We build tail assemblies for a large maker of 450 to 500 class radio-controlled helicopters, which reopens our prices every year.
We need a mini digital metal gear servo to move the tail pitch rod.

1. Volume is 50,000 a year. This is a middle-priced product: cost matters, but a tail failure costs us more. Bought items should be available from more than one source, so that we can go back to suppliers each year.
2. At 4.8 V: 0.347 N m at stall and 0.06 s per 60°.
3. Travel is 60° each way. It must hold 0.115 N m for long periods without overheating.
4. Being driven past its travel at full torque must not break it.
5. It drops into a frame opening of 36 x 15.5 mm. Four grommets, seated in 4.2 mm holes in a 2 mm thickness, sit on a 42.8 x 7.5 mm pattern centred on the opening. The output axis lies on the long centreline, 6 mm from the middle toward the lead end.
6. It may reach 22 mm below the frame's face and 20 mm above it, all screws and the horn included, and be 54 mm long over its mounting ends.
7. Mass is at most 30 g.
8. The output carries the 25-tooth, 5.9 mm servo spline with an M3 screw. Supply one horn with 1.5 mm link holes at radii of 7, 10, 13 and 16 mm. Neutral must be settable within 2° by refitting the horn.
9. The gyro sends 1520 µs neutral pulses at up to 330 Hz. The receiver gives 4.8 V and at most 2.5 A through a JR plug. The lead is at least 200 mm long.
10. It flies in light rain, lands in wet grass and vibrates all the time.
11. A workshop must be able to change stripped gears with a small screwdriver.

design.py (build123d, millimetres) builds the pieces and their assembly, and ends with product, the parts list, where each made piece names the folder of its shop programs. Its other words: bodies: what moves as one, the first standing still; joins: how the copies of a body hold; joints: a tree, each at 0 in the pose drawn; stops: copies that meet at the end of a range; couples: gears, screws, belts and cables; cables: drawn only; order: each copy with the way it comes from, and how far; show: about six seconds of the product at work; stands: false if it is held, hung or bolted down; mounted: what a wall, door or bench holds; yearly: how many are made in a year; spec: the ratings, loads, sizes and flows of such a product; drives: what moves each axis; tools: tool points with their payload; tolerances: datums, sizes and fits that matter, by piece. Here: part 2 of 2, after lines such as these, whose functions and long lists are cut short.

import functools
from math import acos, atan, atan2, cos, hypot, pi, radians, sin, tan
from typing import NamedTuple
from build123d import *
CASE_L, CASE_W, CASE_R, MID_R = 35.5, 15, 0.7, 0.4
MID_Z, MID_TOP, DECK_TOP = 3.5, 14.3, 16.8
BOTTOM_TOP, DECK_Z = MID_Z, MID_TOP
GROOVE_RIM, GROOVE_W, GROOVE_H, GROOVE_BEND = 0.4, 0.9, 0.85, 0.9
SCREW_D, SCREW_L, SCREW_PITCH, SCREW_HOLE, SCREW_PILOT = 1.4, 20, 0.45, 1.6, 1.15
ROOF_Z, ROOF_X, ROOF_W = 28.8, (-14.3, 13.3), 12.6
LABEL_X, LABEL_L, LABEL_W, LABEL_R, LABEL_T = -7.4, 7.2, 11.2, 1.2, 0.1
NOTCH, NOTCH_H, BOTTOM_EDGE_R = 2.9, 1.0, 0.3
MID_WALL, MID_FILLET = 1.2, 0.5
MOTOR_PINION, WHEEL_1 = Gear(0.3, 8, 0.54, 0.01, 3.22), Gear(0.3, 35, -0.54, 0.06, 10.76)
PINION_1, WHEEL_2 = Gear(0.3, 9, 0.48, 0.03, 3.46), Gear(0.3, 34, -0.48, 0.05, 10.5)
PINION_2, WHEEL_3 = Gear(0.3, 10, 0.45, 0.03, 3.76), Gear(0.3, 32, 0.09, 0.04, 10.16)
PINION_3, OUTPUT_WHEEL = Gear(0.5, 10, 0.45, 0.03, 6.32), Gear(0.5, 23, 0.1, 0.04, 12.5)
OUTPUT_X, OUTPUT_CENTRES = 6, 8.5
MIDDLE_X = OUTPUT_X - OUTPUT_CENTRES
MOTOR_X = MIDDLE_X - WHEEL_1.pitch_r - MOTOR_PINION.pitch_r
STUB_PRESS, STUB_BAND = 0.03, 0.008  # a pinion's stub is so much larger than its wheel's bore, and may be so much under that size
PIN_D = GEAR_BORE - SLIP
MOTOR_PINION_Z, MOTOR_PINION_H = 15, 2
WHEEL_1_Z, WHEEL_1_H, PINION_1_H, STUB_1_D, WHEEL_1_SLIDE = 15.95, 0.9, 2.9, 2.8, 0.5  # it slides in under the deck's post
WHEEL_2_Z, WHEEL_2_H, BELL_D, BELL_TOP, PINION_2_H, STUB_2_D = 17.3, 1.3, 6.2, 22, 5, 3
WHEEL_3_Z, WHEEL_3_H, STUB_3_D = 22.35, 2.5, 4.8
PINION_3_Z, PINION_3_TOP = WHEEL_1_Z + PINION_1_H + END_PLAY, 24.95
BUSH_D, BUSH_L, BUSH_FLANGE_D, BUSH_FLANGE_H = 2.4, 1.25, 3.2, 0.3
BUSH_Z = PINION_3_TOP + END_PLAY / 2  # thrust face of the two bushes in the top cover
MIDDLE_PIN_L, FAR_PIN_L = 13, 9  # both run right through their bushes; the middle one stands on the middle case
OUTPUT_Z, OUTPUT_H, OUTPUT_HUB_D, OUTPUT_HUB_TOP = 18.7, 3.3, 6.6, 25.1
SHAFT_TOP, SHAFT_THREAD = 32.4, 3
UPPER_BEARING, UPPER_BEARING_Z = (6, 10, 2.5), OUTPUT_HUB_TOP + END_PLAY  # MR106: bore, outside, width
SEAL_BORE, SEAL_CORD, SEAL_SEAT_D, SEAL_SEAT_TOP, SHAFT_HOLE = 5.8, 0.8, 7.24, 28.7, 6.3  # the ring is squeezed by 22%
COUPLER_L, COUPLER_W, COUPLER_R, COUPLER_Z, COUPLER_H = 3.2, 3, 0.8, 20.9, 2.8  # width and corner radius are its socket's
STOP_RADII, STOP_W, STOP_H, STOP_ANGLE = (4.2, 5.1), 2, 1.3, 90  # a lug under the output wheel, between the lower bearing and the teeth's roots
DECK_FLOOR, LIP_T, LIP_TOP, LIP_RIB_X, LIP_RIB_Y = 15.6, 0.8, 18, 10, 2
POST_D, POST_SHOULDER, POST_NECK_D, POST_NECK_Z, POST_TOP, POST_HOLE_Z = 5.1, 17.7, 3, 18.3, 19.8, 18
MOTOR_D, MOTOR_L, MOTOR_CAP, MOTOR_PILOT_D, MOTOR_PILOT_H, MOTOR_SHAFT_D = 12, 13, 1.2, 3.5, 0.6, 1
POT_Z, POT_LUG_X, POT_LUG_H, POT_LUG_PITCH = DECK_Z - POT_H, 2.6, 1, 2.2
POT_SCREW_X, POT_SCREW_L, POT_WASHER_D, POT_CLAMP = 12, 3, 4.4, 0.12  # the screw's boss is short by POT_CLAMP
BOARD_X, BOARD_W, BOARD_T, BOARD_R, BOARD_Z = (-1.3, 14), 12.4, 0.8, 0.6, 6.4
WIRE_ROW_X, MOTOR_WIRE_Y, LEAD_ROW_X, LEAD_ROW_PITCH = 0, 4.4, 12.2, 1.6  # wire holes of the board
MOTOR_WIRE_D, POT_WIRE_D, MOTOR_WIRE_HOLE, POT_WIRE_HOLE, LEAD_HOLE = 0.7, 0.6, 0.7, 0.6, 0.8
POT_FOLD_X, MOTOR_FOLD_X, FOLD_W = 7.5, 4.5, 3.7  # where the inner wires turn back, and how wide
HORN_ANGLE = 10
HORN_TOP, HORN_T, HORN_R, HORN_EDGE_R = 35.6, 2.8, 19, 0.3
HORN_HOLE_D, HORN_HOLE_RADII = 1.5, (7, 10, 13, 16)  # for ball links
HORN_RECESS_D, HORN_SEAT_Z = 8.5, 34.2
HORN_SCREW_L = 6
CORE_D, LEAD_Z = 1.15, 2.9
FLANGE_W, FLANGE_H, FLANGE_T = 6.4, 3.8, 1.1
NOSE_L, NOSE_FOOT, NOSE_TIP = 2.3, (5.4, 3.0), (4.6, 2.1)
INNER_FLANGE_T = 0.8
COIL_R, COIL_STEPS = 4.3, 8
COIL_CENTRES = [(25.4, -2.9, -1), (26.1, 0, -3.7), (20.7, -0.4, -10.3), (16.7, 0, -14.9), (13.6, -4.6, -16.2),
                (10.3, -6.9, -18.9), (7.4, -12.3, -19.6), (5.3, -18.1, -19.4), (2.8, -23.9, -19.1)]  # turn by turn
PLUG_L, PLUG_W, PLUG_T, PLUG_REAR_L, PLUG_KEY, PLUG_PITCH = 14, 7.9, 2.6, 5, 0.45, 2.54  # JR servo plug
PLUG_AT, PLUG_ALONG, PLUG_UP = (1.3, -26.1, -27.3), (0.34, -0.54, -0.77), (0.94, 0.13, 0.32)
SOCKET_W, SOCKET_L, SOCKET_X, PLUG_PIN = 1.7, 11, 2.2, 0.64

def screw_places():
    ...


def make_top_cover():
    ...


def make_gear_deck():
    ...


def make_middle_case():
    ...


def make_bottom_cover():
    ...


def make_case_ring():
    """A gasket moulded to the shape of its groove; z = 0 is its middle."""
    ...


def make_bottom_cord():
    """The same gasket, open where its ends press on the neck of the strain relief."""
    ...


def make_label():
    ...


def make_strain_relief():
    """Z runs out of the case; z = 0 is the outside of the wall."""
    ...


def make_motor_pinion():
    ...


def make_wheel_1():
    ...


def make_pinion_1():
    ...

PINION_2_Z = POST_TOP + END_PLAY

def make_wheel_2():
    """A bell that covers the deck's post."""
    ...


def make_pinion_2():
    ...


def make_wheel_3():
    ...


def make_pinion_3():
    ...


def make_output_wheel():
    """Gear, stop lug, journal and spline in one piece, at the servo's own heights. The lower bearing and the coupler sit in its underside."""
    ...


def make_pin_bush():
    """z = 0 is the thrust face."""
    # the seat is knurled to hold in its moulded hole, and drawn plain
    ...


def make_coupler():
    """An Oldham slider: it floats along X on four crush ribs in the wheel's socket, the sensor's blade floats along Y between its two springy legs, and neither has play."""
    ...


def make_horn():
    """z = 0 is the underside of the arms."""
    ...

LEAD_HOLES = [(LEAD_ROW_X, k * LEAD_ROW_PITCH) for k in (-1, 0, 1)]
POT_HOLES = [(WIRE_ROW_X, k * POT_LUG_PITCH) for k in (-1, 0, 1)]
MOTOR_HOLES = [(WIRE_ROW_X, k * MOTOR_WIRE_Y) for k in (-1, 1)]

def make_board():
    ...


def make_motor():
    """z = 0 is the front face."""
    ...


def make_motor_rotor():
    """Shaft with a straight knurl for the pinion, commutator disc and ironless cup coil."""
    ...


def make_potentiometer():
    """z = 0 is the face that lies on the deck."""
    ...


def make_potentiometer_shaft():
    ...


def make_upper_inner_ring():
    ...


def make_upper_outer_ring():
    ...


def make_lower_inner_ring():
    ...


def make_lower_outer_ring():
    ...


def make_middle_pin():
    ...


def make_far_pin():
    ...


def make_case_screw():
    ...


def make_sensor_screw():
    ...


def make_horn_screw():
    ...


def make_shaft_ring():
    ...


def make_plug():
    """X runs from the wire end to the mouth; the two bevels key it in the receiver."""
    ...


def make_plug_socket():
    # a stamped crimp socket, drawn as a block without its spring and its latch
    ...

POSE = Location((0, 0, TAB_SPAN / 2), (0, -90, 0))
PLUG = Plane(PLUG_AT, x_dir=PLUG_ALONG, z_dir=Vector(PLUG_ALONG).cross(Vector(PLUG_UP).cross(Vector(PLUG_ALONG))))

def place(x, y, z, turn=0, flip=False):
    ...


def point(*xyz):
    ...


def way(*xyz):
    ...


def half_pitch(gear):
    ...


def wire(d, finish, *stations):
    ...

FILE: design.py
def lead_core(k, finish):
    """One core of the ribbon: from its hole in the board through the strain relief and the coil into its socket."""
    inside, outside = CASE_L / 2 - MID_WALL - INNER_FLANGE_T, CASE_L / 2 + FLANGE_T + NOSE_L
    stations = [((*LEAD_HOLES[k + 1], BOARD_Z), (0, 0, -1)), ((inside, k * CORE_D, LEAD_Z), (1, 0, 0)), ((outside, k * CORE_D, LEAD_Z), (1, 0, 0))]
    centres, radial, coil = [Vector(c) for c in COIL_CENTRES], Vector(0, 0, 1), []
    ahead = [(b - a).normalized() for a, b in zip([centres[0], *centres], [*centres[1:], centres[-1]])]
    for turn in range(len(centres) - 1):
        for share in (step / COIL_STEPS for step in range(COIL_STEPS)):
            along = (ahead[turn] * (1 - share) + ahead[turn + 1] * share).normalized()
            radial = (radial - along * radial.dot(along)).normalized()
            coil.append(centres[turn] * (1 - share) + centres[turn + 1] * share + radial * COIL_R + along * (k * CORE_D))
            radial = radial.rotate(Axis((0, 0, 0), along), 360 / COIL_STEPS)
    coil.append(centres[-1] + radial * COIL_R + ahead[-1] * (k * CORE_D))
    stations += [(at, after - before) for before, at, after in zip(coil, coil[1:], coil[2:])]
    stations += [(PLUG.from_local_coords((x, -k * PLUG_PITCH, 0)), PLUG.x_dir) for x in (0, SOCKET_X + 4)]
    return wire(CORE_D, finish, *stations)


def folded_wire(d, finish, start, fold_x, fold_y, across, hole, rise):
    """From start toward +X, back round a fold that is across wide, and up (rise 1) or down (rise -1) into its hole in the board."""
    (x, y), bend, face = hole, 3 * d, BOARD_Z + BOARD_T * (rise < 0)
    out, back = Vector(fold_x, fold_y - across / 2, start[2]), Vector(fold_x, fold_y + across / 2, face - rise * bend)
    return wire(d, finish, (start, (1, 0, 0)), (out, (1, 0, 0)), ((out + back) / 2 + Vector((back - out).length / 2, 0, 0), back - out),
                (back, (-1, 0, 0)), ((x + bend, y, back.Z), (-1, 0, 0)), ((x, y, face), (0, 0, rise)))


def motor_wire(side, finish):
    """23 long, so that the board can lie outside the case; it is folded under the board."""
    y = MOTOR_HOLES[side][1]
    cap, across = MOTOR_X + ((MOTOR_D / 2 - 0.15) ** 2 - y ** 2) ** 0.5, FOLD_W * y / MOTOR_WIRE_Y
    return folded_wire(MOTOR_WIRE_D, finish, (cap, y, DECK_Z - MOTOR_L + MOTOR_CAP / 2), MOTOR_FOLD_X, y - across / 2, across, MOTOR_HOLES[side], 1)


def sensor_wire(k, finish):
    """20 long, so that the board can lie outside the case; it is folded between sensor and board."""
    y = POT_HOLES[k][1]
    return folded_wire(POT_WIRE_D, finish, (POT_LUG_X + 0.15, y, POT_Z - POT_LUG_H + 0.4), POT_FOLD_X, y, FOLD_W, POT_HOLES[k], -1)


if __name__ == "__main__":
    pin_bush, case_screw, plug_socket = make_pin_bush(), make_case_screw(), make_plug_socket()
    assembly = Compound(children=[
        POSE * make_top_cover(),  # Top cover-1
        POSE * make_gear_deck(),  # Gear deck-1
        POSE * make_middle_case(),  # Middle case-1
        POSE * make_bottom_cover(),  # Bottom cover-1
        place(0, 0, DECK_Z + GROOVE_H / 2) * make_case_ring(),  # Case ring-1
        place(0, 0, DECK_TOP - GROOVE_H / 2) * make_case_ring(),  # Case ring-2
        place(0, 0, BOTTOM_TOP - GROOVE_H / 2) * make_bottom_cord(),  # Bottom cord-1
        place(LABEL_X, 0, ROOF_Z) * make_label(),  # Label-1
        *[place(x, y, NOTCH_H, flip=True) * case_screw for x, y in screw_places()],  # Case screw
        place(MOTOR_X, 0, DECK_Z) * make_motor(),  # Motor-1
        place(MOTOR_X, 0, DECK_Z) * make_motor_rotor(),  # Motor rotor-1
        place(MOTOR_X, 0, MOTOR_PINION_Z) * make_motor_pinion(),  # Motor pinion-1
        place(MIDDLE_X, 0, WHEEL_1_Z) * make_wheel_1(),  # First wheel-1
        place(MIDDLE_X, 0, WHEEL_1_Z) * make_pinion_1(),  # First pinion-1
        place(MOTOR_X, 0, WHEEL_2_Z) * make_wheel_2(),  # Second wheel-1
        place(MOTOR_X, 0, PINION_2_Z, half_pitch(PINION_2)) * make_pinion_2(),  # Second pinion-1
        place(MIDDLE_X, 0, WHEEL_3_Z) * make_wheel_3(),  # Third wheel-1
        place(MIDDLE_X, 0, PINION_3_Z) * make_pinion_3(),  # Third pinion-1
        place(OUTPUT_X, 0, 0) * make_output_wheel(),  # Output wheel-1
        place(MIDDLE_X, 0, DECK_FLOOR + BUSH_FLANGE_H, flip=True) * pin_bush,  # Pin bush-1
        place(MIDDLE_X, 0, BUSH_Z) * pin_bush,  # Pin bush-2
        place(MOTOR_X, 0, BUSH_Z) * pin_bush,  # Pin bush-3
        place(MIDDLE_X, 0, MID_TOP) * make_middle_pin(),  # Middle pin-1
        place(MOTOR_X, 0, POST_HOLE_Z) * make_far_pin(),  # Far pin-1
        place(OUTPUT_X, 0, UPPER_BEARING_Z) * make_upper_inner_ring(),  # Upper inner ring-1
        place(OUTPUT_X, 0, UPPER_BEARING_Z) * make_upper_outer_ring(),  # Upper outer ring-1
        place(OUTPUT_X, 0, OUTPUT_Z) * make_lower_inner_ring(),  # Lower inner ring-1
        place(OUTPUT_X, 0, OUTPUT_Z) * make_lower_outer_ring(),  # Lower outer ring-1
        place(OUTPUT_X, 0, SEAL_SEAT_TOP - SEAL_CORD / 2) * make_shaft_ring(),  # Shaft ring-1
        place(OUTPUT_X, 0, COUPLER_Z) * make_coupler(),  # Coupler-1
        place(OUTPUT_X, 0, DECK_Z) * make_potentiometer(),  # Potentiometer-1
        place(OUTPUT_X, 0, DECK_Z) * make_potentiometer_shaft(),  # Potentiometer shaft-1
        place(POT_SCREW_X, 0, POT_Z, flip=True) * make_sensor_screw(),  # Sensor screw-1
        place(0, 0, BOARD_Z) * make_board(),  # Board-1
        place(OUTPUT_X, 0, HORN_TOP - HORN_T, HORN_ANGLE) * make_horn(),  # Horn-1
        place(OUTPUT_X, 0, HORN_SEAT_Z, HORN_ANGLE) * make_horn_screw(),  # Horn screw-1
        POSE * Location((CASE_L / 2, 0, LEAD_Z), (0, 90, 0)) * make_strain_relief(),  # Strain relief-1
        POSE * PLUG.location * make_plug(),  # Plug-1
        *[POSE * PLUG.location * Location((SOCKET_X, k * PLUG_PITCH, 0)) * plug_socket for k in (-1, 0, 1)],  # Plug socket
    ])

OUT, BACK = way(0, 0, 1), way(0, 0, -1)
NYLON = {"material": "PA6-GF30", "finish": "#2e2f33 plastic"}
RUBBER = {"material": "rubber NBR", "finish": "black rubber"}
GEAR_METAL = {"material": "aluminium 7075-T6", "finish": "#8d9096 anodised aluminium"}
MOTOR = "coreless DC motor 12 x 13, 4.8 V 2 A, 21200 rpm, 4.26 mN m, knurled shaft"
SENSOR = "servo potentiometer 5k, 9 x 9, 220 degrees"
PLUG_NAME = "JR servo plug, 3 crimp sockets at 2.54, 3 A"


def screw_thread(d, pitch, length):
    return [{"male": True, "d": d, "pitch": pitch, "from": [0, 0, 0], "to": [0, 0, -length]}]


def hinge(name, x, z):
    return {"name": name, "type": "hinge", "on": "case", "moves": name, "at": point(x, 0, z), "axis": OUT}


def mesh(follows, drive, pinion_gear, wheel_gear, *between):
    return {"follows": follows, "drive": drive, "ratio": -wheel_gear.teeth / pinion_gear.teeth, "between": list(between)}


def stub_limits(stub_d, z):
    return {"features": [{"at": [0, 0, round(z, 2)], "d": round(stub_d + STUB_PRESS, 3), "size": [-STUB_BAND, 0]}]}


def put(*copies, come=OUT, travel=20):
    return {"put": list(copies), "from": come, "travel": travel}


def copies(name, count):
    return [f"{name}-{n + 1}" for n in range(count)]


product = {
    "name": "Mini digital coreless metal-gear servo",
    "yearly": 50000,
    "pieces": {
        "Top cover": {"folder": "top_cover", **NYLON},
        "Gear deck": {"folder": "gear_deck", **NYLON},
        "Middle case": {"folder": "middle_case", "material": "aluminium 6063-T6", "finish": "#d8283e anodised aluminium"},
        "Bottom cover": {"folder": "bottom_cover", **NYLON},
        "Label": {"folder": "label", "material": "PET", "finish": "#d83a62 plastic"},
        "Strain relief": {"folder": "strain_relief", **RUBBER},
        "Case ring": {"folder": "case_ring", **RUBBER},
        "Bottom cord": {"folder": "bottom_cord", **RUBBER},
        "Horn": {"folder": "horn", **NYLON},
        "Coupler": {"folder": "coupler", "material": "acetal (POM)", "finish": "black plastic"},
        "Motor pinion": {"folder": "motor_pinion", "material": "brass C360", "finish": "brass"},
        "First wheel": {"folder": "wheel_1", **GEAR_METAL},
        "First pinion": {"folder": "pinion_1", **GEAR_METAL},
        "Second wheel": {"folder": "wheel_2", **GEAR_METAL},
        "Second pinion": {"folder": "pinion_2", **GEAR_METAL},
        "Third wheel": {"folder": "wheel_3", **GEAR_METAL},
        "Third pinion": {"folder": "pinion_3", **GEAR_METAL},
        "Output wheel": {"folder": "output_wheel", **GEAR_METAL},
        "Pin bush": {"folder": "pin_bush", "material": "brass C360", "finish": "brass"},
        "Board": {"folder": "board", "material": "FR4", "finish": "green plastic"},
        "Motor": {"bought": MOTOR, "material": "steel", "finish": "nickel", "grams": 5.7},
        "Motor rotor": {"bought": MOTOR, "material": "copper", "finish": "copper", "grams": 0.8},
        "Potentiometer": {"bought": SENSOR, "material": "PBT-GF30", "finish": "black plastic", "grams": 0.7},
        "Potentiometer shaft": {"bought": SENSOR, "material": "brass", "finish": "brass", "grams": 0.25},
        "Upper inner ring": {"bought": "ball bearing MR106, 6 x 10 x 2.5", "material": "bearing steel", "finish": "steel", "grams": 0.2},
        "Upper outer ring": {"bought": "ball bearing MR106, 6 x 10 x 2.5", "material": "bearing steel", "finish": "steel", "grams": 0.4},
        "Lower inner ring": {"bought": "ball bearing MR84, 4 x 8 x 2", "material": "bearing steel", "finish": "steel", "grams": 0.09},
        "Lower outer ring": {"bought": "ball bearing MR84, 4 x 8 x 2", "material": "bearing steel", "finish": "steel", "grams": 0.27},
        "Middle pin": {"bought": f"hardened ground dowel pin {PIN_D:g} x {MIDDLE_PIN_L}", "material": "bearing steel", "finish": "steel"},
        "Far pin": {"bought": f"hardened ground dowel pin {PIN_D:g} x {FAR_PIN_L}", "material": "bearing steel", "finish": "steel"},
        "Shaft ring": {"bought": f"O-ring {SEAL_BORE} x {SEAL_CORD} NBR", **RUBBER},
        "Case screw": {"bought": f"thread-forming pan-head screw {SCREW_D} x {SCREW_L}", "material": "steel", "finish": "nickel",
                       "threads": screw_thread(SCREW_D, -SCREW_PITCH, SCREW_L)},
        "Sensor screw": {"bought": f"thread-forming washer-head screw {SCREW_D} x {POT_SCREW_L}", "material": "steel", "finish": "nickel",
                         "threads": screw_thread(SCREW_D, -SCREW_PITCH, POT_SCREW_L)},
        "Horn screw": {"bought": f"washer-head cross screw M{SHAFT_THREAD} x {HORN_SCREW_L} with locking patch", "material": "steel", "finish": "blackened steel",
                       "threads": screw_thread(SHAFT_THREAD, 0.5, HORN_SCREW_L)},
        "Plug": {"bought": PLUG_NAME, "material": "PA6", "finish": "#3a3c48 plastic", "grams": 0.25},
        "Plug socket": {"bought": PLUG_NAME, "material": "phosphor bronze", "finish": "gold", "grams": 0.07},
    },
    "bodies": {
        "case": ["Middle case-1"],
        "output": ["Output wheel-1", "Horn-1", "Horn screw-1", "Coupler-1", "Potentiometer shaft-1", "Upper inner ring-1", "Lower outer ring-1"],
        "gear 3": ["Third wheel-1", "Third pinion-1"],
        "gear 2": ["Second wheel-1", "Second pinion-1"],
        "gear 1": ["First wheel-1", "First pinion-1"],
        "rotor": ["Motor rotor-1", "Motor pinion-1"],
    },
    "joins": [
        ["Motor pinion-1", "Motor rotor-1", "press"],
        ["First pinion-1", "First wheel-1", "press"],
        ["Second pinion-1", "Second wheel-1", "press"],
        ["Third pinion-1", "Third wheel-1", "press"],
        ["Pin bush-1", "Gear deck-1", "press"],
        ["Pin bush-2", "Top cover-1", "press"],
        ["Pin bush-3", "Top cover-1", "press"],
        ["Far pin-1", "Gear deck-1", "press"],
        ["Upper outer ring-1", "Top cover-1", "press"],
        ["Lower outer ring-1", "Output wheel-1", "press"],
        ["Motor-1", "Middle case-1", "glue"],
        ["Label-1", "Top cover-1", "glue"],
    ],
    "tolerances": {
        "First pinion": stub_limits(STUB_1_D, WHEEL_1_H / 2),
        "Second pinion": stub_limits(STUB_2_D, (BELL_TOP - PINION_2_Z) / 2),
        "Third pinion": stub_limits(STUB_3_D, WHEEL_3_Z + WHEEL_3_H / 2 - PINION_3_Z),
    },
    "joints": [
        # the controller commands 60 degrees each way; the stops lie beyond that, and inside the potentiometer's 110
        {**hinge("output", OUTPUT_X, UPPER_BEARING_Z), "range": [-STOP_ANGLE, STOP_ANGLE]},
        hinge("gear 3", MIDDLE_X, WHEEL_3_Z),
        hinge("gear 2", MOTOR_X, BELL_TOP),
        hinge("gear 1", MIDDLE_X, WHEEL_1_Z),
        hinge("rotor", MOTOR_X, DECK_Z),
    ],
    "stops": [{"joint": "output", "at": side * STOP_ANGLE, "between": ["Output wheel-1", "Gear deck-1"]} for side in (-1, 1)],
    "couples": [
        mesh("gear 3", "output", PINION_3, OUTPUT_WHEEL, "Third pinion-1", "Output wheel-1"),
        mesh("gear 2", "gear 3", PINION_2, WHEEL_3, "Second pinion-1", "Third wheel-1"),
        mesh("gear 1", "gear 2", PINION_1, WHEEL_2, "First pinion-1", "Second wheel-1"),
        mesh("rotor", "gear 1", MOTOR_PINION, WHEEL_1, "Motor pinion-1", "First wheel-1"),
    ],
    # At stall 1.83 A gives 3.90 mN m; x 121.6 x 78% for four greased meshes, less 16 for seal and sensor, is 354 mN m. A third of the peak may be held for long.
    "drives": [{"joint": "output", "by": ["Motor-1", "Motor rotor-1"], "rated": 0.115, "peak": 0.347, "speed": 1000, "brake": False}],
    "tools": [{"on": "Horn-1", "payload_kg": 0.7,
               "at": point(OUTPUT_X - HORN_HOLE_RADII[-1] * sin(radians(HORN_ANGLE)), HORN_HOLE_RADII[-1] * cos(radians(HORN_ANGLE)), HORN_TOP)}],
    # Rail +4V8: from the receiver through plug and lead (red plus, black ground), 1.8 A at stall; it feeds the H-bridge Q1 to Q4 (5 A or more each) and the regulator.
    # The bridge brakes by shorting the motor, and does so before it reverses, so a stop draws nothing from the rail.
    # Rail +3V3: from regulator U2, 10 mA; it feeds controller U1 and the potentiometer.
    # Motor: H-bridge, by two wires. Potentiometer: U1's analogue input, by three wires. Command pulse: U1, by the lead's white core.
    # There is no holding brake, fan or stop button: the drive stops when the supply is taken away.
    # The lead is one ribbon, drawn as its three cores; wires end at their holes and lugs, without the solder
    "cables": [
        lead_core(-1, "black plastic"), lead_core(0, "#d8232f plastic"), lead_core(1, "white plastic"),
        motor_wire(0, "#d8232f plastic"), motor_wire(1, "blue plastic"),
        sensor_wire(0, "#d8232f plastic"), sensor_wire(1, "white plastic"), sensor_wire(2, "black plastic"),
    ],
    # The lead is threaded through the strain relief, and all wires are soldered while the board lies outside the case; that is no step here
    "order": [
        {"group": "deck", "steps": [
            {"put": ["Gear deck-1"]},
            put("Pin bush-1", "Far pin-1"),
            put("Case ring-2"),
            put("Potentiometer-1", "Potentiometer shaft-1", come=BACK),
            put("Sensor screw-1", come=BACK),
            put("Case ring-1", come=BACK)]},
        {"group": "motor", "steps": [{"put": ["Motor-1", "Motor rotor-1"]}, put("Motor pinion-1")]},
        {"group": "gear 1", "steps": [{"put": ["First wheel-1"]}, put("First pinion-1")]},
        {"group": "gear 2", "steps": [{"put": ["Second wheel-1"]}, put("Second pinion-1")]},
        {"group": "gear 3", "steps": [{"put": ["Third wheel-1"]}, put("Third pinion-1", come=BACK)]},
        {"group": "output", "steps": [{"put": ["Output wheel-1"]}, put("Coupler-1", come=BACK), put("Lower inner ring-1", "Lower outer ring-1", come=BACK)]},
        {"group": "cover", "steps": [
            {"put": ["Top cover-1"]},
            put("Shaft ring-1", come=BACK),  # greased, and laid into its gland in plain sight
            put("Upper inner ring-1", "Upper outer ring-1", come=BACK),  # pressed by its outer ring; the journal slips into it later
            put("Pin bush-2", "Pin bush-3", come=BACK),
            put("Label-1")]},
        {"group": "bottom", "steps": [{"put": ["Bottom cover-1"]}, put("Bottom cord-1")]},
        {"put": ["Middle case-1"]},
        put("@deck"),
        # each gear goes in with PTFE servo grease in its bore and on its teeth: the peak torque needs a friction under 0.15
        {"put": ["@gear 1"], "path": [[WHEEL_1_SLIDE * v for v in way(1, 0, 0)], [20 * v for v in OUT]]},
        put("@motor", come=BACK),
        put("Middle pin-1"),
        put("@gear 2"),
        put("@output"),  # midway between its stops, on the sensor's blade set to mid travel
        put("@gear 3"),
        put("@cover"),
        put("Board-1", come=BACK),
        put("Strain relief-1", come=BACK),
        put("Plug-1", *copies("Plug socket", 3), come=way(PLUG_ALONG)),
        put("@bottom", come=BACK),
        put(*copies("Case screw", 4), come=BACK, travel=25),  # to 0.03 N m
        put("Horn-1"),
        put("Horn screw-1"),
    ],
    "show": [{"move": {"output": angle}, "seconds": seconds} for angle, seconds in ((60, 1), (-60, 1.4), (25, 0.8), (-25, 0.6), (45, 1.2), (0, 1))],
    "stands": False,
    "mounted": ["Top cover-1"],  # by the four slots of its tabs
    "spec": {"grams": 26.3, "volts": 4.8, "loads": [{"joint": "output", "newton_metres": 0.347}]},
}
